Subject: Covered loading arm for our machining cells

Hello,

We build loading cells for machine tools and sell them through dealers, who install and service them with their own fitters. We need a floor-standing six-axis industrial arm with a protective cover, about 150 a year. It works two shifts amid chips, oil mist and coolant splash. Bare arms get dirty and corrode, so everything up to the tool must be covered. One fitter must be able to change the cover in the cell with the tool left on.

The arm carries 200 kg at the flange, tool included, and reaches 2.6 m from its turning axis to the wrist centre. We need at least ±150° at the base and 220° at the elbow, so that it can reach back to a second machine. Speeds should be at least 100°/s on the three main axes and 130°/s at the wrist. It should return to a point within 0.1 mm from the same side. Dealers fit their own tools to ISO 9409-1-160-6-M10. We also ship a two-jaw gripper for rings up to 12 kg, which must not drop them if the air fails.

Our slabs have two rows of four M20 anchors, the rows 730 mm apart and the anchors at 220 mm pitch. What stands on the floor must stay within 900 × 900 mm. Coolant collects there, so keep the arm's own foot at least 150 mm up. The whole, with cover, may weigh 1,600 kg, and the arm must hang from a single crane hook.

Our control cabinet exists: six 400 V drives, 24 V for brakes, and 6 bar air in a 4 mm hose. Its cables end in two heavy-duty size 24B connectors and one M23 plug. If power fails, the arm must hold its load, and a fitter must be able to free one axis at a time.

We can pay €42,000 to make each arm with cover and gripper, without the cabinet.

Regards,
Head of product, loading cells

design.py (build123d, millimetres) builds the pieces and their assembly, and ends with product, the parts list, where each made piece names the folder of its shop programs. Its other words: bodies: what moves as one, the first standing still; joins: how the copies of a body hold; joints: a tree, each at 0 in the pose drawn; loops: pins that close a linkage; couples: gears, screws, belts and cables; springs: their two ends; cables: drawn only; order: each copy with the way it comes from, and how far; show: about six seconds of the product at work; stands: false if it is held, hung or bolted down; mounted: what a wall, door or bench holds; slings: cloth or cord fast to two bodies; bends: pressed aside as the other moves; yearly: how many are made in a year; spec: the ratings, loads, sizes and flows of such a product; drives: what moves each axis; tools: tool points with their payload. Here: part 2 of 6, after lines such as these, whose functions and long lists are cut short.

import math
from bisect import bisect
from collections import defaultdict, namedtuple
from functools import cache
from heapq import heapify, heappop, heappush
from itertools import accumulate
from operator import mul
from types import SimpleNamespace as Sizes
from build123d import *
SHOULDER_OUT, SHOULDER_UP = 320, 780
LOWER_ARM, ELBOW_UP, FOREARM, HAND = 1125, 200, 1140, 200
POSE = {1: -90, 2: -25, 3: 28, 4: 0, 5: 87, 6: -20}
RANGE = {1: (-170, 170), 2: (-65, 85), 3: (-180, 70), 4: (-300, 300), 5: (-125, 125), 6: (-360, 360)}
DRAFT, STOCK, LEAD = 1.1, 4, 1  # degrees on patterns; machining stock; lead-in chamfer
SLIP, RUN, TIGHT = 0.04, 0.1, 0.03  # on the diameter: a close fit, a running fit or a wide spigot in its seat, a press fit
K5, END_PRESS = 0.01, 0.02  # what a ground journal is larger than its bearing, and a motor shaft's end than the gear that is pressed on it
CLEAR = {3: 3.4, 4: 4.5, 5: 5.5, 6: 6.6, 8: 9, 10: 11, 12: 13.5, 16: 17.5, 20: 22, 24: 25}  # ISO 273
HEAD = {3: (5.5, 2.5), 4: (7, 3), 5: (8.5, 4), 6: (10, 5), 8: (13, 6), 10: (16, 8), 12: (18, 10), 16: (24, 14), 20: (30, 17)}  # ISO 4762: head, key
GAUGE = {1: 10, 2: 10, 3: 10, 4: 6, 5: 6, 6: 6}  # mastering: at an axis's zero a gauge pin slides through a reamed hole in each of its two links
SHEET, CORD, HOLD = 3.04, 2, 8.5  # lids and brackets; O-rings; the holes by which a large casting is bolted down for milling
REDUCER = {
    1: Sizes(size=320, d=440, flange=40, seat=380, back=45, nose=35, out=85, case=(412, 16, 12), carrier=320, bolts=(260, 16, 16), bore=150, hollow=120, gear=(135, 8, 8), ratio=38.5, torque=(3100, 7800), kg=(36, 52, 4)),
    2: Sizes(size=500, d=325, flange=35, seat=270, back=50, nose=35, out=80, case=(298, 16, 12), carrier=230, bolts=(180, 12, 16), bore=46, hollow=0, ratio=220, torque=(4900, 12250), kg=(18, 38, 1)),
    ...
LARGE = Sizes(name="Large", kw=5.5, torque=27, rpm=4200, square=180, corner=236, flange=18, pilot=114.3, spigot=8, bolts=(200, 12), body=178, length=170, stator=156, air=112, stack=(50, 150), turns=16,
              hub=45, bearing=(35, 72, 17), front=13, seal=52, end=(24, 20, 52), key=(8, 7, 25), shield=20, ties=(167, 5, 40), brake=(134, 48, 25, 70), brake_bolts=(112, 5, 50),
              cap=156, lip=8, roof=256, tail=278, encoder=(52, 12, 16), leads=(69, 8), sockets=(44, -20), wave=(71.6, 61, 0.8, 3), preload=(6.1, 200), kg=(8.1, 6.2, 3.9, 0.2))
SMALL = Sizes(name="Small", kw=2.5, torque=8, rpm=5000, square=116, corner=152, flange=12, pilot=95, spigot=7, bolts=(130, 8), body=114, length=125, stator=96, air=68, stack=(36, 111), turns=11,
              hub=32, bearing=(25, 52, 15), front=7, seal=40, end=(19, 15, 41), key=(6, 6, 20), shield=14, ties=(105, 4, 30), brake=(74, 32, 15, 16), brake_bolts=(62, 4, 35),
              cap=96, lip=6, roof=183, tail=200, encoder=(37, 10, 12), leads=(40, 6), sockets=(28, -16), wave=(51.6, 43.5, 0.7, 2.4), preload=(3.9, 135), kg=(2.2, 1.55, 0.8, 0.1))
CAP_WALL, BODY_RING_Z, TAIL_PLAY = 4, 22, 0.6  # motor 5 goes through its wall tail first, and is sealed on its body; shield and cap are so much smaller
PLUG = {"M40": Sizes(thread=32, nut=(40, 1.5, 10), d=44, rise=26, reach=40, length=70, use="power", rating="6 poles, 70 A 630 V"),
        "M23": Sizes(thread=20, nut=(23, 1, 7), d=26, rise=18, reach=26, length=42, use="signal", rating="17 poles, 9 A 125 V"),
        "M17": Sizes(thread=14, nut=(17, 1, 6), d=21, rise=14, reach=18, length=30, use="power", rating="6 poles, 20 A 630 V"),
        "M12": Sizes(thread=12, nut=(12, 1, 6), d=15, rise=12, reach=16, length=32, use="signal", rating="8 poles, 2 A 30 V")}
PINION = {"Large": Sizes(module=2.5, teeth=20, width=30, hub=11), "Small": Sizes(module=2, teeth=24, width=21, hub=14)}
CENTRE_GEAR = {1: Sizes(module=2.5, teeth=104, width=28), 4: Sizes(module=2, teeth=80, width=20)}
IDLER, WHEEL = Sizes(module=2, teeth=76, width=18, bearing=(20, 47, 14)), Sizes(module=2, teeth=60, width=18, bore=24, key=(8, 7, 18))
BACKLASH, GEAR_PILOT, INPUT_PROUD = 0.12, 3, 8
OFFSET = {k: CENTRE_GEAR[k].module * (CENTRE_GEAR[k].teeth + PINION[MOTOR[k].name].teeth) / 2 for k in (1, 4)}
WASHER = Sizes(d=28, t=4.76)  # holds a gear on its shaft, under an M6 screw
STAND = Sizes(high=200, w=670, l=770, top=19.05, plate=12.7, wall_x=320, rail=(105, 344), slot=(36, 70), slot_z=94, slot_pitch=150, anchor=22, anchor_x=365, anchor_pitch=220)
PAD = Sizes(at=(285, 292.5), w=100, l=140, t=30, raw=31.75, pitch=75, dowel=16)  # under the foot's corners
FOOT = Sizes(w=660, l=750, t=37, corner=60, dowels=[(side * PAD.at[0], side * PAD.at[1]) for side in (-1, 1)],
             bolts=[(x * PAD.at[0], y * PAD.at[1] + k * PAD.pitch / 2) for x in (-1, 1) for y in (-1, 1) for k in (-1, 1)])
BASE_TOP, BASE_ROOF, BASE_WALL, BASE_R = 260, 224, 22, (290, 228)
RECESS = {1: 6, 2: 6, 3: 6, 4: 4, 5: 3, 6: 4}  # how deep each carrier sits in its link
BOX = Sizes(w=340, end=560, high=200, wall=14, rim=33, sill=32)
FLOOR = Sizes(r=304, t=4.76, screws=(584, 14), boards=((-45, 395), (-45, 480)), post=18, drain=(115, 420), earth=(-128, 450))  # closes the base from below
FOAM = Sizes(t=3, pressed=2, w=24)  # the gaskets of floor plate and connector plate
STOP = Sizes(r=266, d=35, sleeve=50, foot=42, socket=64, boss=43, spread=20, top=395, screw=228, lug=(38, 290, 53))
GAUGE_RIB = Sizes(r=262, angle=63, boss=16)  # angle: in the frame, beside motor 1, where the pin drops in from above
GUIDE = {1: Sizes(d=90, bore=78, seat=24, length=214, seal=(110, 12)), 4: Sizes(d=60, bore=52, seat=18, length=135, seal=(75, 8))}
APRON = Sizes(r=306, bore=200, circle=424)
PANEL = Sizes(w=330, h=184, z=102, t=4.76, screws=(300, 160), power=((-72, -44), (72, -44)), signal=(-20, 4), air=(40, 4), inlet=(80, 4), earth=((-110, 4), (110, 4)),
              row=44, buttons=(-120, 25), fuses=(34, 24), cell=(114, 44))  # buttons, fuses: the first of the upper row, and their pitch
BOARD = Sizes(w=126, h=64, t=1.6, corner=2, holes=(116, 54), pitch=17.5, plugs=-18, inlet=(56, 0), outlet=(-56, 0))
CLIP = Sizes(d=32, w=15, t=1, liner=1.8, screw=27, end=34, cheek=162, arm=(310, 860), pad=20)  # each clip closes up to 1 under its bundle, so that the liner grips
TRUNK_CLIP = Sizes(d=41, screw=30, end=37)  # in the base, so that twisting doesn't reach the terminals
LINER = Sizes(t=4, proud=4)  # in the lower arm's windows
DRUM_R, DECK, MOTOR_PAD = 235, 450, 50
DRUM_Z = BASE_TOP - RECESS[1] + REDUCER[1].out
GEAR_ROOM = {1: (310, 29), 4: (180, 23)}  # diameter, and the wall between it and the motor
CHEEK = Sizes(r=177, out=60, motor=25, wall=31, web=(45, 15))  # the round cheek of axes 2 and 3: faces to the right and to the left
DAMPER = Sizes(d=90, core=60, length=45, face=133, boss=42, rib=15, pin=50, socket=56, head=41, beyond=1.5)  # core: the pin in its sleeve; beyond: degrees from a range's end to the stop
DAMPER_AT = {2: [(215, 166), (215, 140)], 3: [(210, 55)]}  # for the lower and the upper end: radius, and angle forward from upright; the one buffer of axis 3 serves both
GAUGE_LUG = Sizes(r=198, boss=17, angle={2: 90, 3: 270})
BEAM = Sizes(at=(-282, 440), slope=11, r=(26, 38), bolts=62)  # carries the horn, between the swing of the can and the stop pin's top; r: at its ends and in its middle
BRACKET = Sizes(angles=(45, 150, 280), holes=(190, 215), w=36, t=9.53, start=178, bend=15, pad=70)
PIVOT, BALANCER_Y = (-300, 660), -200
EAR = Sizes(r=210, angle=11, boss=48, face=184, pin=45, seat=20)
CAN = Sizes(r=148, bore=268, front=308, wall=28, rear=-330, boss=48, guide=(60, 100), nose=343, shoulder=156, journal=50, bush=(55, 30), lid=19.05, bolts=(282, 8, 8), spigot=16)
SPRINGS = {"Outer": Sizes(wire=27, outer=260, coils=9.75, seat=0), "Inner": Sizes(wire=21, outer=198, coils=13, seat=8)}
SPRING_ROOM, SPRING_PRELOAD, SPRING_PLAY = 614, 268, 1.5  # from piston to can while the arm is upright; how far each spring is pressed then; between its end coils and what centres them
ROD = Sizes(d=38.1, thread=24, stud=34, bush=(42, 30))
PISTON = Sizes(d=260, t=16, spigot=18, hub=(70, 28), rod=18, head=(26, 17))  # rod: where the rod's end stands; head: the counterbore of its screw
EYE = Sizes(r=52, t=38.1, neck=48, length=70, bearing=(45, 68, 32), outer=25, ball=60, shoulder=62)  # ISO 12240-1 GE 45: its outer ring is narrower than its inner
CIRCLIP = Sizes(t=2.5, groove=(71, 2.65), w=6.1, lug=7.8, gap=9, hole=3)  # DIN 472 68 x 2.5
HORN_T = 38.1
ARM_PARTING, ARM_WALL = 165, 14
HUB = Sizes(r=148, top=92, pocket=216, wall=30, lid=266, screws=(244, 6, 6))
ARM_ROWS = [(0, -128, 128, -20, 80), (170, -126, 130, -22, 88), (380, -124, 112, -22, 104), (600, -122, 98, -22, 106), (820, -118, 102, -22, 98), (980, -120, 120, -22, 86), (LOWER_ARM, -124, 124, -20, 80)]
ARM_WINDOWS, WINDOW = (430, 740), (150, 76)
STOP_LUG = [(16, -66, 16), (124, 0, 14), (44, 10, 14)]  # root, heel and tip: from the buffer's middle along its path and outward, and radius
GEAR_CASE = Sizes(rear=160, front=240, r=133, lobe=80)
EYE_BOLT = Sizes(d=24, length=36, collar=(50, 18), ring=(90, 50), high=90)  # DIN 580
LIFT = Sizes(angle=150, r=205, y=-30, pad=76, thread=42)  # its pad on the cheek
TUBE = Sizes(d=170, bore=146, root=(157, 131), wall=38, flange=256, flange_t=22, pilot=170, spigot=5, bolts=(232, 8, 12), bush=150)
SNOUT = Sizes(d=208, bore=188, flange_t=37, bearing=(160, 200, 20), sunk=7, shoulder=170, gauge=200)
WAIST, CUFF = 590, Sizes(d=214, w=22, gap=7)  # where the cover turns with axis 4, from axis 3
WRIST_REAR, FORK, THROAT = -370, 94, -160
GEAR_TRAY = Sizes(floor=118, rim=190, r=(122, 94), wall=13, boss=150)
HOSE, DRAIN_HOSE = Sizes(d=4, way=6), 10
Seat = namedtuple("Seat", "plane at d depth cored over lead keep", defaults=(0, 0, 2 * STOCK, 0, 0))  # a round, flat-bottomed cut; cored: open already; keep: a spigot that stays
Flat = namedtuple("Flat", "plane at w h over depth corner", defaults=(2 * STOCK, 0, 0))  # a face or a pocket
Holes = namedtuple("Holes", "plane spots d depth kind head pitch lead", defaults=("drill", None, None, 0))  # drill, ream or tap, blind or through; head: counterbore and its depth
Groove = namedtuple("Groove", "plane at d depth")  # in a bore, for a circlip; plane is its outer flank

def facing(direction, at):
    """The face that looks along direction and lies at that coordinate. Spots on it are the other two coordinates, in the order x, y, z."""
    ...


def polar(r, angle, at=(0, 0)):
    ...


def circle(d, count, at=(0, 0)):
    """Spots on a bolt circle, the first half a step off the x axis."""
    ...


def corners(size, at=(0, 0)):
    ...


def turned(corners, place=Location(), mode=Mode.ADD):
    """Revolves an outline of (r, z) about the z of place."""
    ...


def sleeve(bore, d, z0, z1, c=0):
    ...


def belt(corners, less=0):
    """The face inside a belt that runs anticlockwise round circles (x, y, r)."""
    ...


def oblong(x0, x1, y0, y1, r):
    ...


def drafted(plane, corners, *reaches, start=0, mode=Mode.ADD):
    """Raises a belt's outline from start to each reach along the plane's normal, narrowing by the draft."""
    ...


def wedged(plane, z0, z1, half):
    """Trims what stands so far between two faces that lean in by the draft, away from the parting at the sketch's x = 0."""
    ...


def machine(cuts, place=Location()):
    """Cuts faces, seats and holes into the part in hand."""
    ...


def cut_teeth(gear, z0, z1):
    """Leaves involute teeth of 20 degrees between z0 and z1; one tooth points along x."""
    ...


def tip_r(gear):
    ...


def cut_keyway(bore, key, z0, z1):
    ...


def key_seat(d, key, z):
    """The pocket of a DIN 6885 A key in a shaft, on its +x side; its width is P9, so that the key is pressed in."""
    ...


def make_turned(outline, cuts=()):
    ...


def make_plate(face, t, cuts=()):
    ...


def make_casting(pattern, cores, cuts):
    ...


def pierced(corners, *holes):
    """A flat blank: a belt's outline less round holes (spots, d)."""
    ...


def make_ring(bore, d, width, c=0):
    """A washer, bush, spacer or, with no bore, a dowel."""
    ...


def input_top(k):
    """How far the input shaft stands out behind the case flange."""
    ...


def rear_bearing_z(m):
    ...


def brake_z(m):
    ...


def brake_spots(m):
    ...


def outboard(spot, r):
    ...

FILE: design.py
def motor_cap_outline(m):
    z, seat, r = m.length + m.shield, m.roof + m.encoder[2], (m.body - TAIL_PLAY) / 2
    return [(m.cap / 2 - CAP_WALL, z, 0.5), (r, z, 0.5), (r, z + m.lip, 0.5), (m.cap / 2, z + m.lip), (m.cap / 2, m.tail, 2), (0, m.tail),
            (0, seat + 1.5), (m.encoder[0] / 2 - 3, seat + 1.5), (m.encoder[0] / 2 - 3, seat), (m.encoder[0] / 2, seat), (m.encoder[0] / 2, m.roof, 0.5), (m.cap / 2 - CAP_WALL, m.roof)]


def socket_spots(m):
    """Power and signal socket: size and spot."""
    return [("M40" if m is LARGE else "M17", m.sockets), ("M12", (-m.sockets[0], m.sockets[1]))]


def motor_cap_holes(m):
    return [Holes(facing("-Z", m.length + m.shield), circle(m.ties[0], 4), CLEAR[m.ties[1]], m.lip),
            *(Holes(facing("+Z", m.tail), [spot], PLUG[size].thread, m.tail - m.roof, "tap through", pitch=1.5) for size, spot in socket_spots(m))]


def make_motor_cap(m):
    return make_turned(motor_cap_outline(m), motor_cap_holes(m))


def motor_shaft_outline(m):
    (d, shoulder, tip), (bore, _, w), rear = m.end, m.bearing, rear_bearing_z(m)
    journal, hub, brake, encoder, end = (bore + K5) / 2, (m.hub - SLIP) / 2, (m.brake[2] - SLIP) / 2, (m.encoder[1] - SLIP) / 2, m.roof + m.encoder[2]
    return [(0, -tip), ((d + END_PRESS) / 2, -tip, 0.5), ((d + END_PRESS) / 2, -shoulder), (journal, -shoulder, LEAD), (journal, m.front + w), (hub, m.front + w, 0.5), (hub, m.stack[1]), (hub + 3, m.stack[1]),
            (hub + 3, rear - 3), (m.hub / 2, rear - 3), (m.hub / 2, rear), (journal, rear), (journal, rear + w, 0.5), (brake, rear + w), (brake, m.roof, 0.5), (encoder, m.roof), (encoder, end, 0.5), (0, end)]


def brake_key(m):
    return (8, 7, 20) if m is LARGE else (5, 5, 12)


def shaft_keys(m):
    """Seat diameter, key and its middle, for pinion and brake."""
    return [(m.end[0], m.key, -(m.end[1] + m.end[2]) / 2), (m.brake[2], brake_key(m), brake_z(m) + brake_key(m)[2] / 2 + 3)]


def motor_shaft_holes(m):
    return [Holes(facing("-Z", -m.end[2]), [(0, 0)], 6, 16, "tap")]


def make_motor_shaft(m):
    with BuildPart() as part:
        turned(motor_shaft_outline(m))
        for d, key, z in shaft_keys(m):
            key_seat(d, key, z)
        machine(motor_shaft_holes(m))
    return part.part


def make_stator(m):
    """The laminated stack with its end turns."""
    (z0, z1), r, air = m.stack, (m.stator - RUN) / 2, m.air / 2
    return make_turned([(air, z0), (air + 2, z0), (air + 2, z0 - m.turns, 2), (r - 5, z0 - m.turns, 2), (r - 5, z0), (r, z0, 0.5), (r, z1, 0.5), (r - 5, z1),
                        (r - 5, z1 + m.turns - 4, 2), (air + 2, z1 + m.turns - 4, 2), (air + 2, z1), (air, z1)])


def make_rotor(m):
    return make_turned(sleeve(m.hub, m.air - 1.6, *m.stack, 0.5))


def make_wave_washer(m):
    """Three waves, as they lie pressed between the rear bearing's outer ring and the shield."""
    d, bore, t, high = m.wave
    rims = [Edge.make_spline([Vector(*polar(size / 2, a), (high - t) * math.sin(math.radians(1.5 * a)) ** 2) for a in range(0, 360, 10)], periodic=True) for size in (bore, d)]
    with BuildPart() as part:
        add(Solid.extrude(Face.make_surface_from_curves(*rims), (0, 0, t)))
    return part.part


def make_brake_body(m):
    """Flange, armature plate and magnet; the disc runs in the slot between them."""
    (d, length, bore, _), z, slot = m.brake, brake_z(m), m.brake_bolts[0] / 2 - 5
    outline = [(bore / 2 + 7, z), (d / 2, z), (d / 2, z + length, 1), (bore / 2 + 7, z + length), (bore / 2 + 7, z + 14.1), (slot, z + 14.1), (slot, z + 5.9), (bore / 2 + 7, z + 5.9)]
    return make_turned(outline, [Holes(facing("+Z", z + length), brake_spots(m), CLEAR[m.brake_bolts[1]], length, head=(HEAD[m.brake_bolts[1]][0] + 1, m.brake_bolts[1] + 2))])


def make_brake_disc(m):
    bore, z, hub = m.brake[2], brake_z(m), brake_key(m)[2] + 6
    with BuildPart() as part:
        turned([(bore / 2, z), (bore / 2 + 6, z), (bore / 2 + 6, z + 6), (m.brake_bolts[0] / 2 - 6, z + 6), (m.brake_bolts[0] / 2 - 6, z + 14), (bore / 2 + 6, z + 14), (bore / 2 + 6, z + hub), (bore / 2, z + hub)])
        cut_keyway(bore, brake_key(m), z, z + hub)
    return part.part


def make_encoder_stator(m):
    return make_turned(sleeve(0.6 * m.encoder[0], m.encoder[0] - RUN, m.roof, m.roof + m.encoder[2], 0.5))


def make_encoder_rotor(m):
    return make_turned(sleeve(m.encoder[1], 0.6 * m.encoder[0] - 0.6, m.roof, m.roof + m.encoder[2], 0.3))


# ================================================================ Gears

def pinion_span(m):
    p = PINION[m.name]
    return -m.end[1] - p.hub - p.width, -m.end[1] - p.hub


def pinion_outline(m):
    """In the motor's frame. The end washer sits in its counterbore."""
    (d, shoulder, tip), (z0, z1), p = m.end, pinion_span(m), PINION[m.name]
    hub, sunk = tip_r(p) - 2.25 * p.module - 1.5, WASHER.d / 2 + 1.5
    return [(sunk, z0, 0.5), (tip_r(p), z0), (tip_r(p), z1), (hub, z1), (hub, -shoulder, 0.5), (d / 2, -shoulder, 0.3), (d / 2, -tip - 0.5), (sunk, -tip - 0.5)]


def make_pinion(m):
    with BuildPart() as part:
        turned(pinion_outline(m))
        cut_teeth(PINION[m.name], pinion_span(m)[0], 0)
        cut_keyway(m.end[0], m.key, pinion_span(m)[0], 0)
    return part.part


def centre_gear_outline(k):
    """z = 0 lies on the reducer's hollow input shaft."""
    g, gear = REDUCER[k], CENTRE_GEAR[k]
    top = gear.width - GEAR_PILOT
    return [(g.hollow / 2, 0), (g.bore / 2, 0), (g.bore / 2, -GEAR_PILOT, 0.5), (tip_r(gear), -GEAR_PILOT), (tip_r(gear), top), (g.bore / 2 + 3, top, 0.5), (g.bore / 2 + 3, top - g.gear[2] - 1), (g.hollow / 2, top - g.gear[2] - 1, 0.5)]


def centre_gear_holes(k):
    g = REDUCER[k]
    web = CENTRE_GEAR[k].width - GEAR_PILOT - g.gear[2] - 1
    return [Holes(facing("+Z", web), circle(*g.gear[:2]), CLEAR[g.gear[2]], web)]


def make_centre_gear(k):
    with BuildPart() as part:
        turned(centre_gear_outline(k))
        cut_teeth(CENTRE_GEAR[k], -GEAR_PILOT, CENTRE_GEAR[k].width)
        machine(centre_gear_holes(k))
    return part.part


def idler_outline():
    _, d, w = IDLER.bearing
    return [(d / 2 - 4, 0, 0.5), (tip_r(IDLER), 0), (tip_r(IDLER), IDLER.width), ((d + SLIP) / 2, IDLER.width, 0.5), ((d + SLIP) / 2, IDLER.width - w), (d / 2 - 4, IDLER.width - w)]


def make_idler():
    with BuildPart() as part:
        turned(idler_outline())
        cut_teeth(IDLER, 0, IDLER.width)
    return part.part


def wheel_outline():
    return [(WHEEL.bore / 2, 0, 0.3), (tip_r(WHEEL), 0), (tip_r(WHEEL), WHEEL.width), (WHEEL.bore / 2, WHEEL.width, 0.3)]


def make_wheel():
    with BuildPart() as part:
        turned(wheel_outline())
        cut_teeth(WHEEL, 0, WHEEL.width)
        cut_keyway(WHEEL.bore, WHEEL.key, 0, WHEEL.width)
    return part.part


GEAR_PLANE = GEAR_TRAY.floor + REDUCER[5].flange + input_top(5)  # where wheel and idler begin
STUB_COLLAR = GEAR_PLANE + IDLER.width - IDLER.bearing[2] - GEAR_TRAY.boss


def idler_stub_outline():
    r, top = IDLER.bearing[0] / 2, STUB_COLLAR + IDLER.bearing[2] - 0.5
    return [(CLEAR[6] / 2, -10), (r - SLIP / 2, -10, 0.5), (r - SLIP / 2, 0), (r + 4, 0, 0.3), (r + 4, STUB_COLLAR, 0.3), (r - 0.01, STUB_COLLAR), (r - 0.01, top, 0.5), (CLEAR[6] / 2, top)]


def make_idler_stub():
    return make_turned(idler_stub_outline())


def end_washer_blank():
    return pierced([(0, 0, WASHER.d / 2)], ([(0, 0)], CLEAR[6]))


def make_end_washer():
    return make_plate(end_washer_blank(), WASHER.t)


# ================================================================ Stand

STAND_DECK = STAND.high - PAD.t
STAND_WALL = STAND_DECK - STAND.top - STAND.plate


def stand_top_blank():
    """The tap runs on into the holes under the pads."""
    return pierced(oblong(-STAND.w / 2, STAND.w / 2, -STAND.l / 2, STAND.l / 2, 10), ([(0, 0)], 2 * BASE_R[1]), (FOOT.bolts, 28))


def make_stand_top():
    return make_plate(stand_top_blank(), STAND.top)


def stand_pad_blank():
    return pierced(oblong(-PAD.w / 2, PAD.w / 2, -PAD.l / 2, PAD.l / 2, 8))


def stand_pad_cuts():
    """Made after welding, so that the four pads lie in one plane."""
    top = facing("+Z", PAD.t)
    return [Flat(top, (0, 0), PAD.w + 4, PAD.l + 4, PAD.raw - PAD.t), Holes(top, [(0, k * PAD.pitch / 2) for k in (-1, 1)], 24, PAD.t, "tap through"), Holes(top, [(0, 0)], PAD.dowel, PAD.t, "ream through")]


def make_stand_pad():
    return make_plate(stand_pad_blank(), PAD.raw, stand_pad_cuts())


def stand_wall_blank(length):
    with BuildSketch() as blank:
        Rectangle(length, STAND_WALL)
        with Locations((0, STAND.slot_z - STAND.plate - STAND_WALL / 2)), GridLocations(STAND.slot_pitch, 0, 4, 1):
            SlotOverall(STAND.slot[1], STAND.slot[0], rotation=90, mode=Mode.SUBTRACT)
    return blank.sketch


STAND_SIDE, STAND_END = STAND.l - 40, 2 * STAND.wall_x - STAND.plate


def make_stand_side():
    return make_plate(stand_wall_blank(STAND_SIDE), STAND.plate)


def make_stand_end():
    return make_plate(stand_wall_blank(STAND_END), STAND.plate)


def stand_rail_blank():
    """Its holes take M20 anchors, outside the wall and clear of the top"""
    w, x = STAND.rail
    return pierced(oblong(-w / 2, w / 2, -STAND.l / 2, STAND.l / 2, 10), ([(STAND.anchor_x - x, (k - 1.5) * STAND.anchor_pitch) for k in range(4)], STAND.anchor))


def make_stand_rail():
    return make_plate(stand_rail_blank(), STAND.plate)


# ================================================================ Base

PLATE_SCREWS = [(x * PANEL.screws[0] / 2, y * PANEL.screws[1] / 2) for x in (-1, 0, 1) for y in (-1, 0, 1) if x or y]
FLOOR_SPOTS = [(x, y) for x, y in circle(*FLOOR.screws) if y < 0 or abs(x) > BOX.w / 2]
FLOOR_SPOTS += [(side * (BOX.w - BOX.wall + 4) / 2, y) for side in (-1, 1) for y in (320, 420, 520)] + [(x, BOX.end - 9) for x in (-105, -35, 35, 105)]
APRON_SPOTS = circle(APRON.circle, 4)
DRAIN, TRUNK_CLIP_AT, BASE_EARTH = (62, 0), (0, 360, BOX.high - BOX.wall + 2), (-80, 440)
BASE_GAUGE = [polar(GAUGE_RIB.r, GAUGE_RIB.angle - 90)]


BASE_HOLD = [Holes(facing("+Z", BASE_TOP + STOCK), circle(200, 4), HOLD, BASE_TOP - BASE_ROOF + 2 * STOCK),
             Holes(facing("+Z", FOOT.t + 2), [(x, y) for x in (-FOOT.w / 3, FOOT.w / 3) for y in (-FOOT.l / 2 + 45, FOOT.l / 2 - 45)], HOLD, FOOT.t + 2 + STOCK)]


@cache
def base_pattern():
    (foot_r, top_r), top, half, s, rib = BASE_R, BASE_TOP + STOCK, BOX.w / 2, STOP, GAUGE_RIB
    with BuildPart() as part:
        drafted(Plane.XY, oblong(-FOOT.w / 2, FOOT.w / 2, -FOOT.l / 2, FOOT.l / 2, FOOT.corner), FOOT.t + 2, start=-STOCK)
        turned([(0, 0), (foot_r + 14, 0), (foot_r + 12, FOOT.t + 2), (foot_r - 5, FOOT.t + 16), (top_r + 4, BOX.high + 6), (top_r, top), (0, top)])  # pedestal
        drafted(Plane.XY, oblong(-half - 2, half + 2, 0, BOX.end + 5.8, 14), BOX.high, start=-STOCK)  # connector box
        drafted(Plane.XY, [(s.spread, s.r, s.boss), (-s.spread, s.r, s.boss), (-s.spread, top_r - 10, s.boss), (s.spread, top_r - 10, s.boss)], top, start=BOX.high - 10)  # boss of the stop pin
        drafted(Plane.XY, [(*outboard(BASE_GAUGE[0], r), rib.boss) for r in (rib.r, top_r)], top, start=FOOT.t)  # rib of the gauge hole
    return part.part


@cache
def base_core():
    """It stands on a print under its whole outline, and on a second one behind the window's sill."""
    (foot_r, top_r), inner, window, foot = BASE_R, BOX.w / 2 - BOX.wall, BOX.w / 2 - BOX.rim, -STOCK - 40
    with BuildPart() as part:
        turned([(0, foot), (foot_r - BASE_WALL + 10, foot), (foot_r - BASE_WALL + 12, -STOCK), (top_r - BASE_WALL + 6, BOX.high - 10), (top_r - BASE_WALL - 20, BASE_ROOF - 3), (0, BASE_ROOF - 3)])
        drafted(Plane.XY, oblong(-inner - 2, inner + 2, 0, BOX.end - 18, 16), BOX.high - BOX.wall, foot, start=-STOCK)
        drafted(Plane.XY, oblong(-window - 10, window + 10, BOX.end + 2, BOX.end + 60, 6), BOX.high - BOX.sill + 4, foot, start=-STOCK)
        extrude(Plane.XZ.offset(40 - BOX.end) * belt(oblong(-window, window, BOX.sill, BOX.high - BOX.sill, 10)), 70, dir=(0, 1, 0))  # window of the connector plate
    return part.part


def base_cuts():
    g, under, top, rear = REDUCER[1], facing("-Z", 0), facing("+Z", BASE_TOP), facing("+Y", BOX.end)
    floor, roof, foot = facing("+Z", BASE_TOP - RECESS[1]), facing("-Z", TRUNK_CLIP_AT[2]), facing("+Z", FOOT.t)
    return [Flat(under, (0, (BOX.end - FOOT.l / 2) / 2), FOOT.w + 20, BOX.end + FOOT.l / 2 + 40, STOCK + 1), Holes(under, FLOOR_SPOTS, 5, 12, "tap"), Holes(under, FOOT.dowels, PAD.dowel, 22, "ream in jig", lead=LEAD),
            Holes(facing("-Z", BASE_ROOF), circle(*g.bolts[:2]), CLEAR[16], BASE_TOP - BASE_ROOF, head=(30, 0)),
            Holes(facing("-Z", BASE_ROOF), [DRAIN], 12, BASE_TOP - BASE_ROOF, "tap through", (22, 0), 1.5),
            Seat(roof, (TRUNK_CLIP_AT[0] + 16, TRUNK_CLIP_AT[1]), 76), Seat(roof, BASE_EARTH, 30), Holes(roof, [(TRUNK_CLIP_AT[0] + TRUNK_CLIP.screw, TRUNK_CLIP_AT[1]), BASE_EARTH], 6, BOX.wall, "tap through"),
            Seat(top, (0, 0), 2 * BASE_R[1] + 4), Seat(top, (0, 0), g.carrier, RECESS[1], lead=LEAD), Seat(floor, (0, 0), GUIDE[1].d, GUIDE[1].seat + 12, lead=LEAD),
            Holes(top, APRON_SPOTS, 6, 15, "tap"), Seat(top, (0, STOP.r - 14), 2 * (STOP.boss + STOP.spread) + 24), Seat(top, (0, STOP.r), STOP.foot, STOP.socket, lead=LEAD),
            Holes(facing("+Y", STOP.r + STOP.boss), [(0, STOP.screw)], 10, STOP.boss - STOP.foot / 2, "tap through"),
            Seat(top, outboard(BASE_GAUGE[0], GAUGE_RIB.r - 18), 70), Holes(top, BASE_GAUGE, GAUGE[1], 20, "ream in jig"),
            Holes(foot, FOOT.bolts, CLEAR[24], FOOT.t + STOCK, head=(50, 0)),
            Flat(rear, (0, BOX.high / 2), BOX.w + 20, BOX.high + 20, 6.2), Holes(rear, [(x, PANEL.z + y) for x, y in PLATE_SCREWS], 6, 11, "tap")]


def make_base():
    return make_casting(base_pattern(), [base_core()], BASE_HOLD + base_cuts())


def floor_outline(less=0):
    with BuildSketch() as outline:
        Circle(FLOOR.r - less)
        add(belt(oblong(less - BOX.w / 2 - 3, BOX.w / 2 + 3 - less, 0, BOX.end - less, 8)))
        fillet(outline.vertices().filter_by(lambda v: 0 < v.Y < FLOOR.r), 20)
    return outline.sketch


def floor_plate_blank():
    with BuildSketch() as blank:
        add(floor_outline())
        with Locations(*FLOOR_SPOTS):
            Circle(CLEAR[5] / 2, mode=Mode.SUBTRACT)
    return blank.sketch


POST_SPOTS = [spot for at in FLOOR.boards for spot in corners(BOARD.holes, at)]
FLOOR_HOLES = [Holes(facing("+Z", FLOOR.t), POST_SPOTS, 4.2, FLOOR.t), Holes(facing("+Z", FLOOR.t), [FLOOR.drain], 20, FLOOR.t, "tap through", pitch=1.5),
               Holes(facing("+Z", FLOOR.t), [FLOOR.earth], 6, FLOOR.t, "tap through")]


def make_floor_plate():
    return make_plate(floor_plate_blank(), FLOOR.t, FLOOR_HOLES)


def floor_gasket_blank():
    with BuildSketch() as blank:
        add(floor_plate_blank())
        add(floor_outline(FOAM.w), mode=Mode.SUBTRACT)
    return blank.sketch


def make_floor_gasket():
    return make_plate(floor_gasket_blank(), FOAM.t)


def make_drain_fitting():
    """A push-in fitting M12 x 1.5 for the drain hose."""
    return make_turned([(4, -9), (6, -9, 0.8), (6, 0), (9, 0), (9, DRAIN_FITTING, 0.5), (DRAIN_HOSE / 2, DRAIN_FITTING), (DRAIN_HOSE / 2, 4), (4, 4)])


def make_drain_bulkhead():
    """It is screwed in from below, and takes the drain plug."""
    return make_turned([(DRAIN_HOSE / 2, -DRAIN_FITTING), (8.5, -DRAIN_FITTING, 0.5), (8.5, -8), (10, -8, 0.8), (10, 0), (13, 0), (13, DRAIN_BOSS, 1), (6, DRAIN_BOSS), (6, -3), (4, -3), (4, -6), (DRAIN_HOSE / 2, -6)])


DRAIN_FITTING, DRAIN_BOSS = 22, 10


def stop_pin_outline():
    """z = 0 is the floor of its socket. The set screw holds it by the groove, and a blow bends it in the shank above."""
    top, foot, r, groove = STOP.top - BASE_TOP + STOP.socket, (STOP.foot - RUN) / 2, STOP.d / 2, STOP.screw - BASE_TOP + STOP.socket
    return [(0, 0), (foot, 0, LEAD), (foot, groove - 6), (foot - 1, groove - 6), (foot - 1, groove + 6), (foot, groove + 6), (foot, STOP.socket), (r, STOP.socket + 12), (r, top, 2), (0, top)]


def make_stop_pin():
    return make_turned(stop_pin_outline())


STOP_SLEEVE = STOP.top - DRUM_Z


def guide_tube_outline(k):
    """z = 0 is the underside of its collar; the tube rises through the reducer, keeps its oil from the cables, and is the track of a lip seal."""
    t = GUIDE[k]
    return [(t.bore / 2, -t.seat, 2), ((t.d - RUN) / 2, -t.seat, LEAD), ((t.d - RUN) / 2, 0), (t.d / 2 + 2, 0), (t.d / 2 + 2, 4), (t.d / 2, 4), (t.d / 2, t.length, 1.5), (t.bore / 2, t.length, 2)]


def make_guide_tube(k):
    return make_turned(guide_tube_outline(k))


def apron_blank():
    """The ring that carries the neck of the skirt."""
    return pierced([(0, 0, APRON.r)], ([(0, 0)], 2 * APRON.bore), (APRON_SPOTS, CLEAR[6]), ([(0, STOP.r)], STOP.foot + 6), (BASE_GAUGE, GAUGE[1] + 6))


def make_apron():
    return make_plate(apron_blank(), SHEET)


# ================================================================ Turning frame

SIDE = Plane.XZ  # sketches on it are in x and z; its normal looks to the arm's right
AXIS_2 = (SHOULDER_OUT, SHOULDER_UP)
TRUNNION_FACE, HORN_FACE = BALANCER_Y + CAN.shoulder + 0.5, BALANCER_Y - CAN.shoulder - 0.5
HORN_BOLTS, HORN_DOWELS = ([polar(k * BEAM.bolts, BEAM.slope, BEAM.at) for k in steps] for steps in ((-1, 0, 1), (-0.5, 0.5)))
BRACKET_SPOTS = [polar(r, a) for a in BRACKET.angles for r in BRACKET.holes]
CLIP_ANGLES = {2: (180, 100), 3: (180,)}
LUG_Z, FRAME_GAUGE = DRUM_Z + 8, polar(GAUGE_RIB.r, GAUGE_RIB.angle)
DECK_PLUGS = [polar(135, a) for a in (225, 315)]
FRAME_HOLD = [Holes(face, [polar(DRUM_R - 20, a) for a in (135, 225, 292.5, 315)], HOLD, (DECK - DRUM_Z) / 2 + 2 * STOCK) for face in (facing("+Z", DECK + 2 * STOCK), facing("-Z", DRUM_Z - 2 * STOCK))]
FRAME_HOLD += [Holes(facing("+Y", CHEEK.web[1]), [(135, 540), (250, 490), (262, 570), (-280, 560), (-200, 500), (140, 630)], HOLD, sum(CHEEK.web))]


def damper_spots(k, at):
    return [polar(r, 90 - angle, at) for r, angle in DAMPER_AT[k]]


def buffer_pin_outline():
    """z = 0 is the face of its boss; an M10 screw through it keeps it in its socket."""
    d, r, bore = DAMPER, (DAMPER.pin - RUN) / 2, CLEAR[10] / 2
    return [(bore, -d.socket), (r, -d.socket, LEAD), (r, 0), ((d.core - RUN) / 2, 0), ((d.core - RUN) / 2, d.length, LEAD), (9, d.length, 0.5), (9, d.length - d.head), (bore, d.length - d.head)]


def make_buffer_pin():
    return make_turned(buffer_pin_outline())


def cheek_plugs(at):
    return [polar(112, a, at) for a in (90, 270)]


def gauge_spot(k, at, r=GAUGE_LUG.r):
    return polar(r, GAUGE_LUG.angle[k], at)


def add_cheek(k, at):
    """The round cheek that carries reducer and motor of axis 2 or 3, with the bosses of its buffers and the lug of its gauge hole."""
    drafted(SIDE, [(*at, CHEEK.r)], CHEEK.out + STOCK, -CHEEK.motor - STOCK)
    for spot in damper_spots(k, at):
        drafted(SIDE, [(*spot, DAMPER.boss)], DAMPER.face + STOCK)
    drafted(SIDE, [(*gauge_spot(k, at), GAUGE_LUG.boss), (*gauge_spot(k, at, CHEEK.r - 10), GAUGE_LUG.boss + 10)], CHEEK.out - 8)


def hollow_cheek(k, at):
    drafted(SIDE, [(*at, REDUCER[k].seat / 2 - STOCK)], CHEEK.wall - CHEEK.motor, start=CHEEK.out + STOCK + 1, mode=Mode.SUBTRACT)


def cheek_cuts(k, at):
    g, right, left, boss = REDUCER[k], facing("-Y", -CHEEK.out), facing("+Y", CHEEK.motor), facing("-Y", -DAMPER.face)
    return [Seat(right, at, g.d + 5, cored=g.seat - 12), Seat(right, at, g.seat, g.back + 2, g.seat - 14, lead=LEAD), Holes(right, circle(*g.case[:2], at), 12, 24, "tap"),
            *(Seat(boss, spot, 2 * DAMPER.boss + 2) for spot in damper_spots(k, at)), *(Seat(boss, spot, DAMPER.pin, DAMPER.socket, lead=LEAD) for spot in damper_spots(k, at)),
            Holes(facing("-Y", DAMPER.socket - DAMPER.face), damper_spots(k, at), 10, 22, "tap"), Holes(facing("+Y", 0), [gauge_spot(k, at)], GAUGE[k], CHEEK.out - 8, "ream through"),
            Seat(left, at, 2 * CHEEK.r), Holes(left, [polar(CLIP.cheek - CLIP.screw, a, at) for a in CLIP_ANGLES[k]], 6, 12, "tap"), Seat(left, at, LARGE.pilot, LARGE.spigot + 2, lead=LEAD), Seat(facing("+Y", CHEEK.motor - LARGE.spigot - 2), at, 60, CHEEK.wall - LARGE.spigot + 1),
            Holes(left, circle(LARGE.bolts[0], 4, at), 12, 20, "tap"), Holes(left, cheek_plugs(at), 12, CHEEK.wall, "tap through", pitch=1.5)]


@cache
def frame_pattern():
    with BuildPart() as part:
        turned(sleeve(0, 2 * DRUM_R, DRUM_Z - 20, DECK + 20))  # drum over reducer 1
        wedged(Plane.YZ, DRUM_Z - 1.4, DECK + 3, DRUM_R + 1)
        drafted(SIDE, oblong(-104, FRAME_GAUGE[0] + 23, DECK - MOTOR_PAD, DECK + 10, 12), -OFFSET[1] - 100)  # pad of motor 1 and of the gauge hole
        add_cheek(2, AXIS_2)
        rear, front = damper_spots(2, AXIS_2)
        drafted(SIDE, [(*front, DAMPER.rib), (*rear, DAMPER.rib)], DAMPER.face - 8)  # each boss props the other
        drafted(SIDE, [(90, DECK - 10, 20), (205, DECK - 20, 24), (*front, DAMPER.boss + 5), (*AXIS_2, CHEEK.r - 8)], CHEEK.web[0], -CHEEK.web[1])  # column
        drafted(SIDE, [(-170, DECK - 25, 24), (-150, DECK, 20), (*PIVOT, 52), (BEAM.at[0] - 66, BEAM.at[1] - 5, 34)], 42, -10)  # tail
        drafted(SIDE, [(*PIVOT, 47)], STOCK - TRUNNION_FACE)
        drafted(SIDE, [(*HORN_BOLTS[k], BEAM.r[k % 2]) for k in (0, 1, 2, 1)], STOCK - HORN_FACE)  # beam
        drafted(SIDE, oblong(DRUM_R - 15, STOP.lug[1], LUG_Z, LUG_Z + STOP.lug[2], 6), STOP.lug[0] / 2, -STOP.lug[0] / 2)  # lug of the stop
        add(frame_rib())
        hollow_cheek(2, AXIS_2)
    return part.part


def frame_rib():
    """Braces the column sideways."""
    with BuildPart() as rib:
        with BuildSketch(Plane.YZ.offset(185)):
            Polygon((-120, DECK - 10), (125, DECK - 10), (120, DECK + 20), (5, 670), (-35, 640), (-115, DECK + 20), align=None)
        extrude(amount=30, both=True)
        wedged(Plane((0, 0, 0), x_dir=(0, 1, 0), z_dir=(0, 0, -1)), 173, 197, 126)
    return rib.part


@cache
def frame_core():
    g, (room, wall) = REDUCER[1], GEAR_ROOM[1]
    return make_turned([(0, DRUM_Z - 70), (g.seat / 2 - 5, DRUM_Z - 70), (g.seat / 2 - 5, DRUM_Z + g.back - 2), (room / 2, DRUM_Z + g.back - 2), (room / 2, DECK - wall, 5), (40, DECK - wall), (40, DECK + 60), (0, DECK + 60)])


def frame_cuts():
    g, under, deck, motor = REDUCER[1], facing("-Z", DRUM_Z), facing("+Z", DECK), (0, OFFSET[1])
    tail, beam = facing("-Y", TRUNNION_FACE), facing("-Y", HORN_FACE)
    return [Seat(under, (0, 0), 2 * DRUM_R + 4, cored=g.seat - 12, over=10), Seat(under, (0, 0), g.seat, g.back + 2, GEAR_ROOM[1][0] - 4, lead=LEAD), Holes(under, circle(*g.case[:2]), 12, 24, "tap"),
            Flat(deck, (0, OFFSET[1] + 10), 290, 212, 11, corner=8), Seat(deck, motor, LARGE.pilot, LARGE.spigot + 2, lead=LEAD), Seat(facing("+Z", DECK - LARGE.spigot - 2), motor, 62, 56),
            Holes(deck, circle(LARGE.bolts[0], 4, motor), 12, 20, "tap"),
            Seat(deck, (0, 0), 128, cored=76, over=11), Seat(deck, (0, 0), *GUIDE[1].seal, 76, lead=LEAD), Seat(facing("+Z", DECK - GUIDE[1].seal[1]), (0, 0), GUIDE[1].d + 4, GEAR_ROOM[1][1] - GUIDE[1].seal[1] + 2, 76),
            *(Seat(deck, polar(DRUM_R - 30, a), BRACKET.pad, over=11) for a in BRACKET.angles), Holes(deck, BRACKET_SPOTS, 8, 16, "tap"),
            *(Seat(deck, spot, 24, over=11) for spot in DECK_PLUGS), Holes(deck, DECK_PLUGS, 12, GEAR_ROOM[1][1], "tap through", pitch=1.5),
            Holes(deck, [FRAME_GAUGE], GAUGE[1], MOTOR_PAD, "ream through", lead=0.5), *cheek_cuts(2, AXIS_2),
            Seat(tail, PIVOT, 96), Seat(tail, PIVOT, CAN.bush[0], 42, lead=LEAD),
            Flat(beam, BEAM.at, 2 * (BEAM.bolts + BEAM.r[0]), 2 * BEAM.r[1], corner=8), Holes(beam, HORN_BOLTS, 20, 36, "tap"), Holes(beam, HORN_DOWELS, 16, 26, "ream in jig")]


def make_frame():
    return make_casting(frame_pattern(), [frame_core()], FRAME_HOLD + frame_cuts())


def horn_blank():
    """The outer bearer of the balancer, in the frame's x and z."""
    return pierced([(*HORN_BOLTS[0], 28), (*HORN_BOLTS[-1], 28), (*PIVOT, 50)])


def horn_cuts():
    top = facing("+Z", HORN_T)
    return [Seat(top, PIVOT, CAN.bush[0], HORN_T + 0.5, lead=LEAD), Holes(top, HORN_BOLTS, CLEAR[20], HORN_T), Holes(top, HORN_DOWELS, 16, HORN_T, "ream through")]


def make_horn():
    return make_plate(horn_blank(), HORN_T, horn_cuts())


# ================================================================ Balancer

def ear_at(lean):
    """The pin of the lower arm, in the frame's x and z."""
    return polar(EAR.r, 180 + EAR.angle - lean, AXIS_2)


def rod_out(lean):
    return math.dist(ear_at(lean), PIVOT)


@cache
def can_pattern():
    front = CAN.front + CAN.wall
    with BuildPart() as part:
        turned([(0, CAN.rear - 20), (CAN.r, CAN.rear - 20), (CAN.r, front - 22), (CAN.r - 16, front - 6), (CAN.boss + 10, front), (CAN.boss, front + 5), (CAN.boss - 2, CAN.nose + 20), (0, CAN.nose + 20)])
        wedged(Plane.XZ, CAN.rear - 2, CAN.nose + 2, CAN.r + 1)
        with BuildPart() as trunnions:
            half = [(46, CAN.r - 17), (40, CAN.shoulder + 2), (29, CAN.shoulder + 5), (29, TRUNNION_END + 40), (0, TRUNNION_END + 40)]
            turned([*((r, -z) for r, z in half[::-1]), *half], Rot(90, 0, 0))
            wedged(Plane.XY, -TRUNNION_END - 3, TRUNNION_END + 3, 50)
    return part.part


TRUNNION_END = CAN.shoulder + CAN.bush[1] + 4


@cache
def can_core():
    """The bore narrows round the outer spring's end coil, and a ring on the floor stands in the inner spring's."""
    c, outer, inner = CAN, *SPRINGS.values()
    pocket, ring, top = outer.outer / 2 + SPRING_PLAY, inner.outer / 2 - inner.wire - SPRING_PLAY, c.front - c.spigot
    seats = [(c.bore / 2, top - 10), (pocket, top), (pocket, c.front, 2), (ring, c.front), (ring, top, 3), (ring - 12, top, 3), (ring - 14, c.front)]
    mouth = [(ROD.bush[0] / 2 + 2, c.guide[1]), (16, c.guide[1] + 7)]  # leads the inner bush in
    return make_turned([(0, c.rear - 110), (c.bore / 2, c.rear - 110), *seats, (c.guide[0] / 2 + 4, c.front), (c.guide[0] / 2, c.guide[1]), *mouth, (16, c.nose + 50), (0, c.nose + 50)])


CAN_HOLD = [Holes(facing("+Z", CAN.front + CAN.wall), circle(SPRINGS["Inner"].outer + 4, 6), HOLD, CAN.wall)]  # between the springs; they vent the can too
CAN_GUIDE = Holes(facing("+Z", CAN.nose), [(0, 0)], ROD.bush[0], CAN.nose - CAN.guide[1], lead=LEAD)  # honed right through, so that both bushes are in line


def can_cuts():
    rear, nose = facing("-Z", CAN.rear), facing("+Z", CAN.nose)
    cuts = [Seat(rear, (0, 0), 2 * CAN.r + 4, cored=CAN.bore - 4), Holes(rear, circle(*CAN.bolts[:2]), CAN.bolts[2], 18, "tap"), Seat(nose, (0, 0), 2 * CAN.boss + 2, cored=30)]
    for end in (facing("+Y", TRUNNION_END), facing("-Y", -TRUNNION_END)):
        cuts += [Seat(end, (0, 0), 62), Seat(end, (0, 0), 92, TRUNNION_END - CAN.shoulder, lead=LEAD, keep=CAN.journal - 0.06)]
    return cuts


def make_can():
    return make_casting(can_pattern(), [can_core()], [*CAN_HOLD, *can_cuts(), CAN_GUIDE])


def can_lid_blank():
    return pierced([(0, 0, CAN.r + 2)])


# The middle hole vents the can; a jacking screw in it holds the springs while the eye is pinned.
CAN_LID_HOLES = [Holes(facing("+Z", CAN.lid), circle(*CAN.bolts[:2]), CLEAR[8], CAN.lid), Holes(facing("+Z", CAN.lid), [(0, 0)], 16, CAN.lid, "tap through")]


def make_can_lid():
    return make_plate(can_lid_blank(), CAN.lid, CAN_LID_HOLES)


ROD_LENGTH = round(rod_out(0) - EYE.length - CAN.front + SPRING_ROOM) - PISTON.rod
SPRING_LENGTH = round(CAN.front - rod_out(POSE[2]) + EYE.length + ROD_LENGTH + PISTON.rod, 2)


def rod_outline():
    """z = 0 is the shoulder under the eye."""
    r = ROD.thread / 2
    return [(0, -ROD_LENGTH), (ROD.d / 2, -ROD_LENGTH, LEAD), (ROD.d / 2, 0, LEAD), (r - 2, 0), (r - 2, 6), (r, 6), (r, ROD.stud, 1.8), (0, ROD.stud)]


ROD_HOLES = [Holes(facing("-Z", -ROD_LENGTH), [(0, 0)], 16, 38, "tap")]


def make_rod():
    return make_turned(rod_outline(), ROD_HOLES)


def piston_outline():
    """z = 0 is the face on which the outer spring stands; the step that centres it carries the inner one."""
    p, step, socket, sunk = PISTON, SPRINGS["Inner"].seat, (ROD.d + RUN) / 2, PISTON.head[1] - PISTON.t
    outer, inner = (s.outer / 2 - s.wire - SPRING_PLAY for s in SPRINGS.values())
    return [(p.head[0] / 2, -p.t, 0.5), (p.d / 2, -p.t, LEAD), (p.d / 2, 0, LEAD), (outer, 0), (outer, step, LEAD), (inner, step), (inner, p.spigot, LEAD), (p.hub[0] / 2, p.spigot), (p.hub[0] / 2, p.hub[1], LEAD),
            (socket, p.hub[1], LEAD), (socket, p.rod), (CLEAR[16] / 2, p.rod), (CLEAR[16] / 2, sunk), (p.head[0] / 2, sunk)]


def make_piston():
    return make_turned(piston_outline())


def make_balancer_spring(s):
    return make_ring(s.outer - 2 * s.wire, s.outer, SPRING_LENGTH - s.seat)


def eye_blank():
    """The rod runs along -x."""
    return pierced([(0, 0, EYE.r), (3 - EYE.length, EYE.neck / 2 - 6, 6), (3 - EYE.length, 6 - EYE.neck / 2, 6)])


EYE_FLOOR = (EYE.t - EYE.outer) / 2


def eye_cuts():
    """The bearing's outer ring lies in the rod's plane, between a shoulder and a circlip."""
    top, neck, (groove, slot) = facing("+Z", EYE.t), facing("-X", -EYE.length), CIRCLIP.groove
    return [Seat(top, (0, 0), EYE.bearing[1] - TIGHT, EYE.t - EYE_FLOOR, lead=0.5), Seat(facing("+Z", EYE_FLOOR), (0, 0), EYE.shoulder, EYE_FLOOR + 0.5), Groove(facing("+Z", EYE_FLOOR + EYE.outer + slot), (0, 0), groove, slot),
            Flat(neck, (0, EYE.t / 2), EYE.neck + 10, EYE.t + 4, STOCK), Holes(neck, [(0, EYE.t / 2)], ROD.thread, EYE.length - EYE.bearing[1] / 2 + 3, "tap through")]


def make_eye():
    return make_plate(eye_blank(), EYE.t, eye_cuts())

def make_eye_inner_ring():
    bore, d, w = EYE.bearing
    with BuildPart() as part:
        turned(sleeve(bore, d, 0, w, 0.6))
        with Locations((0, 0, w / 2)):
            Sphere(EYE.ball / 2, mode=Mode.INTERSECT)
    return part.part


def make_eye_outer_ring():
    bore, d, w = EYE.bearing
    with BuildPart() as part:
        turned(sleeve(bore, d, (w - EYE.outer) / 2, (w + EYE.outer) / 2, LEAD))
        with Locations((0, 0, w / 2)):
            Sphere((EYE.ball + SLIP) / 2, mode=Mode.SUBTRACT)
    return part.part


def make_circlip():
    """As it lies in its groove; it thins toward its two lugs."""
    c, r = CIRCLIP, CIRCLIP.groove[0] / 2
    lugs = [polar(r - c.lug / 2 - 0.2, side * math.degrees((c.gap + c.lug) / (2 * r - c.lug))) for side in (-1, 1)]
    with BuildPart() as part:
        with BuildSketch():
            Circle(r)
            with Locations((0.2 * c.w, 0)):
                Circle(r - 0.8 * c.w, mode=Mode.SUBTRACT)
            Rectangle(2 * r, c.gap + c.lug, align=(Align.MIN, Align.CENTER), mode=Mode.SUBTRACT)
            with Locations(*lugs):
                Circle(c.lug / 2)
                Circle(c.hole / 2, mode=Mode.SUBTRACT)
        extrude(amount=c.t)
    return part.part


def ear_pin_outline():
    """z = 0 is the face of the ear."""
    r, w = (EAR.pin - SLIP) / 2, EYE.bearing[2]
    return [(CLEAR[16] / 2, 0.5 - EAR.seat), (r, 0.5 - EAR.seat, LEAD), (r, w), (r + 4, w, 0.3), (r + 4, w + 7, LEAD), (CLEAR[16] / 2, w + 7)]


def make_ear_pin():
    return make_turned(ear_pin_outline())


# ================================================================ Lower arm

ARM_FACE = ARM_PARTING - (CHEEK.out + REDUCER[2].out - RECESS[2])  # below the parting
HUBS = [(0, 0), (LOWER_ARM, 0)]
EAR_SPOT = polar(EAR.r, 90 + EAR.angle)
EAR_TOP = EAR.face - ARM_PARTING
ARM_SKIN = ARM_ROWS[1][3]
ARM_EARTH = (CLIP.arm[0] - 24, CLIP.screw - 10)
ARM_HOLD = [Holes(face, [(x, y) for x in (HUB.r + 30, sum(ARM_WINDOWS) / 2, LOWER_ARM - HUB.r - 30) for y in (-55, 55)], HOLD, 55) for face in (facing("+Z", HUB.top + 15), facing("-Z", -ARM_FACE))]


def arm_section(x, y0, y1, z0, z1):
    """Flat toward the reducers and crowned outside; it is widest at the parting."""
    y, half, edges = (y0 + y1) / 2, (y1 - y0) / 2, []
    for high, up, across in ((z1, 0.8, 0.75), (z0, 1, 0.98)):
        lean = up * abs(high) * math.tan(math.radians(2 * DRAFT))
        edges += [Edge.make_bezier((x, y + s * half, 0), (x, y + s * (half - lean), up * high), (x, y + s * across * (half - lean), high), (x, y, high)) for s in (-1, 1)]
    return Wire(edges)


def arm_body(wall=0):
    return Solid.make_loft([arm_section(x, y0 + wall, y1 - wall, z0 + wall, z1 - wall) for x, y0, y1, z0, z1 in ARM_ROWS])


def stop_lug(k, end):
    """Where the buffer stands at the lower (0) or upper (-1) end of axis 2 or 3, and the outline of the lug that it meets."""
    (r, angle), turn = DAMPER_AT[k][end], RANGE[k][end] + math.copysign(DAMPER.beyond, RANGE[k][end])
    turn *= 1 if k == 2 else -1
    at, sense = polar(r, turn - angle, HUBS[k - 2]), int(math.copysign(1, turn))
    return at, [(*polar(along, turn - angle + 90 * sense, polar(out, turn - angle, at)), radius) for along, out, radius in STOP_LUG][::-sense]


@cache
def lower_arm_pattern():
    (rear, (*_, tip)), *lugs = (stop_lug(k, end) for k in DAMPER_AT for end in (0, -1))
    ear = rear, [(*EAR_SPOT, EAR.boss), tip, (-60, 90, 30), (70, 90, 30)]  # the balancer's ear is the rear lug of axis 2
    with BuildPart() as part:
        for buffer, outline in (ear, *lugs):
            drafted(Plane.XY, outline, EAR_TOP - 6, 2 - ARM_FACE, start=-0.5)
            for side in (-1, 1):
                drafted(Plane.XY, [(*buffer, DAMPER.d / 2 + 0.6)], -0.5, start=side * ARM_FACE - 0.5, mode=Mode.SUBTRACT)
        add(arm_body())
        for hub in HUBS:
            drafted(Plane.XY, [(*hub, HUB.r)], HUB.top + STOCK, -ARM_FACE - STOCK, start=0.5)
        drafted(Plane.XY, [(*EAR_SPOT, 27)], EAR_TOP + STOCK)
    return part.part


def window_outline(x=0, less=0):
    return oblong(x - WINDOW[0] / 2 + less, x + WINDOW[0] / 2 - less, less - WINDOW[1] / 2 - 10, WINDOW[1] / 2 - 10 - less, 30 - less)


@cache
def lower_arm_core():
    """It rests on prints in both hub pockets and both cable windows."""
    floor = RECESS[2] - ARM_FACE + HUB.wall - 2
    with BuildPart() as part:
        add(arm_body(ARM_WALL))
        for hub in HUBS:
            turned(sleeve(0, 2 * HUB.r - 20, -40, floor + 6), Pos(*hub), Mode.SUBTRACT)
            turned([(0, floor), (HUB.pocket / 2, floor, 3), (HUB.pocket / 2, HUB.top + STOCK + 1), (HUB.pocket / 2 - 2, HUB.top + 44), (0, HUB.top + 44)], Pos(*hub))
        for x in ARM_WINDOWS:
            drafted(Plane.XY, window_outline(x), -60, start=10)
    return part.part


def lower_arm_cuts():
    g, inner, outer, ear = REDUCER[2], facing("-Z", -ARM_FACE), facing("+Z", HUB.top), facing("+Z", EAR_TOP)
    cuts = []
    for hub in HUBS:
        cuts += [Seat(inner, hub, 2 * HUB.r + 2), Seat(inner, hub, g.carrier, RECESS[2], lead=LEAD), Seat(outer, hub, 2 * HUB.r, cored=HUB.pocket - 4),
                 Holes(facing("+Z", RECESS[2] - ARM_FACE + HUB.wall - 4), circle(*g.bolts[:2], hub), CLEAR[16], HUB.wall, head=(28, 0)), Holes(outer, circle(*HUB.screws[:2], hub), 6, 15, "tap")]
    pad = facing("-Z", -CLIP.pad)
    cuts += [Flat(inner, (-HUB.r - 12, 0), 30, 90, 1, ARM_FACE + 24, 8)]  # where the gate is milled off
    cuts += [*(Seat(pad, (x, 0), 76) for x in CLIP.arm), Holes(pad, [ARM_EARTH, *((x, CLIP.screw - 10) for x in CLIP.arm)], 6, ARM_WALL + 2, "tap through")]
    cuts += [Holes(facing("-Z", ARM_SKIN), [(GAUGE_LUG.r, 0), (LOWER_ARM - GAUGE_LUG.r, 0)], GAUGE[2], ARM_WALL + 1, "ream through")]
    return cuts + [Seat(ear, EAR_SPOT, 58), Seat(ear, EAR_SPOT, EAR.pin, EAR.seat, lead=0.5), Holes(facing("+Z", EAR_TOP - EAR.seat), [EAR_SPOT], 16, EAR_TOP - EAR.seat + ARM_FACE, "tap through")]


def make_lower_arm():
    return make_casting(lower_arm_pattern(), [lower_arm_core()], ARM_HOLD + lower_arm_cuts())


def make_window_liner():
    """A strip of edge guard, as it lies in a window."""
    with BuildPart() as part:
        drafted(Plane.XY, window_outline(), ARM_SKIN - LINER.proud, start=10)
        extrude(belt(window_outline(less=LINER.t)), ARM_WALL - 2 * ARM_SKIN, both=True, mode=Mode.SUBTRACT)
        split(bisect_by=Plane.XY.offset(ARM_SKIN + ARM_WALL + LINER.proud), keep=Keep.BOTTOM)
    return part.part


def hub_lid_blank():
    return pierced([(0, 0, HUB.lid / 2)], (circle(*HUB.screws[:2]), CLEAR[6]))


def make_hub_lid():
    return make_plate(hub_lid_blank(), SHEET)


# ================================================================ Elbow housing and forearm

AXIS_4, MOTOR_4 = (0, ELBOW_UP), (0, ELBOW_UP + OFFSET[4])
CASE_PLUGS = [polar(72, a, AXIS_4) for a in (20, 160)]
ALONG_4 = Pos(0, 0, ELBOW_UP) * Rot(0, 90, 0)
LIFT_TURN, LIFT_FACE = Rot(0, 90 - LIFT.angle, 0), facing("+Z", LIFT.r)  # turned so, z runs along the lifting eye
LIFT_CUTS = [Seat(LIFT_FACE, (0, LIFT.y), EYE_BOLT.collar[0] + 4), Holes(LIFT_FACE, [(0, LIFT.y)], EYE_BOLT.d, LIFT.thread, "tap")]


@cache
def elbow_pattern():
    c = GEAR_CASE
    with BuildPart() as part:
        extrude(Plane.YZ.offset(c.rear - 20) * belt([(*AXIS_4, c.r), (*MOTOR_4, c.lobe)]), c.front - c.rear + 40, dir=(1, 0, 0))  # gear case of axis 4
        wedged(Plane((0, 0, 0), x_dir=(0, 1, 0), z_dir=(0, 0, -1)), c.rear - 3, c.front + 3, c.r + 1)
        add_cheek(3, (0, 0))
        drafted(SIDE, [(60, 20, 120), (c.front - 34, ELBOW_UP - c.r + 30, 30), (c.rear + 10, ELBOW_UP - 62, 20), (60, 135, 24)], CHEEK.out - 8, 8 - CHEEK.motor)  # neck
        drafted(Plane(LIFT_TURN * SIDE.location), oblong(-LIFT.pad / 2, LIFT.pad / 2, CHEEK.r - 20, LIFT.r + 3, 8), CHEEK.out - 1, 16 - CHEEK.motor)  # pad of the lifting eye
        hollow_cheek(3, (0, 0))
    return part.part


@cache
def elbow_core():
    g, c, (room, wall) = REDUCER[4], GEAR_CASE, GEAR_ROOM[4]
    with BuildPart() as part:
        turned([(0, c.rear - 50), (24, c.rear - 50), (24, c.rear + wall + 1), (room / 2, c.rear + wall + 1, 3), (room / 2, c.front - g.back + 2), (g.seat / 2 - STOCK, c.front - g.back + 2), (g.seat / 2 - STOCK, c.front + 60), (0, c.front + 60)], ALONG_4)
        turned(sleeve(0, 50, c.rear - 50, c.rear + 50), ALONG_4 * Pos(-OFFSET[4], 0))  # room of the pinion
    return part.part


def elbow_cuts():
    g, c, t = REDUCER[4], GEAR_CASE, GUIDE[4]
    front, rear, floor = facing("+X", c.front), facing("-X", c.rear), facing("+X", c.rear + GEAR_ROOM[4][1] - 1)
    return [Flat(facing("+Y", CHEEK.motor), (c.rear + 3, ELBOW_UP - c.r + 5), 30, 32, 50, corner=8), *cheek_cuts(3, (0, 0)),
            Flat(front, (0, ELBOW_UP + 26), 2 * c.r + 6, 2 * c.r + 58), Seat(front, AXIS_4, g.seat, g.back + 2, GEAR_ROOM[4][0] - 4, lead=LEAD), Holes(front, circle(*g.case[:2], AXIS_4), 10, 20, "tap"),
            Seat(floor, AXIS_4, t.seal[0] + 10, cored=44), Seat(floor, AXIS_4, *t.seal, 44, lead=0.5), Seat(facing("+X", floor[2] - t.seal[1]), AXIS_4, t.d + 4, 22, 44),
            Seat(rear, MOTOR_4, SMALL.corner + 12), Seat(rear, MOTOR_4, SMALL.pilot, SMALL.spigot + 2, lead=LEAD), Seat(facing("-X", c.rear + SMALL.spigot + 2), MOTOR_4, 58, 45),
            Holes(rear, circle(SMALL.bolts[0], 4, MOTOR_4), 8, 16, "tap"), Holes(rear, CASE_PLUGS, 12, GEAR_ROOM[4][1] + 1, "tap through", (22, 0), 1.5)]


def make_elbow_housing():
    with BuildPart() as part:
        add(make_casting(elbow_pattern(), [elbow_core()], elbow_cuts()))
        machine(LIFT_CUTS, LIFT_TURN)
    return part.part


SNOUT_X = GEAR_CASE.front + REDUCER[4].flange  # the snout's z = 0, on the case's flange
SNOUT_END = WAIST - SNOUT_X - 1
TUBE_X = GEAR_CASE.front + REDUCER[4].out  # the forearm's z = 0, on the carrier
TUBE_END, CUFF_Z = FOREARM + WRIST_REAR - TUBE_X, WAIST - TUBE_X
JOURNAL_Z = CUFF_Z - 1 - SNOUT.sunk - SNOUT.bearing[2]
TUBE_DOWEL = [(TUBE.bolts[0] / 2, 0)]


def snout_outline():
    """Centred on the nose of reducer 4, and held by its case screws. The bearing's outer ring floats in its mouth."""
    g, s, (_, d, w), band = REDUCER[4], SNOUT, SNOUT.bearing, SNOUT_END - CUFF.w - 10
    seat = SNOUT_END - s.sunk - w - 2
    return [(g.seat / 2, 0, LEAD), (g.d / 2, 0, LEAD), (g.d / 2, s.flange_t, LEAD), (s.d / 2, s.flange_t), (s.d / 2, band - 12), (CUFF.d / 2, band), (CUFF.d / 2, SNOUT_END, LEAD),
            (d / 2, SNOUT_END, LEAD), (d / 2, seat), (s.bore / 2, seat), (s.bore / 2, g.nose + 1), (g.seat / 2, g.nose + 1)]


def snout_holes():
    g, s = REDUCER[4], SNOUT
    return [Holes(facing("-Z", 0), circle(*g.case[:2]), CLEAR[g.case[2]], s.flange_t), Holes(facing("+X", s.d / 2), [(0, s.gauge)], GAUGE[4], (s.d - s.bore) / 2 + 1, "ream through")]


def snout_pattern():
    """With stock to be turned all over outside; its flat faces lean for draft."""
    g, s, stock = REDUCER[4], SNOUT, 3
    tube = [(s.d / 2 + stock, 0), (s.d / 2 + stock, SNOUT_END - CUFF.w - 22), (CUFF.d / 2 + stock, SNOUT_END - CUFF.w - 10), (CUFF.d / 2 + stock, SNOUT_END + 20)]
    flange = [(g.d / 2 + stock, -20), (g.d / 2 + stock, s.flange_t + 20)]
    return turning_stock(((tube, s.flange_t / 2, SNOUT_END + 2), (flange, -2, s.flange_t + 2)), g.d / 2 + stock + 1)


def snout_core():
    return make_turned(sleeve(0, SNOUT.bore, -70, SNOUT_END + 70))


def make_snout():
    return make_turned(snout_outline(), snout_holes())
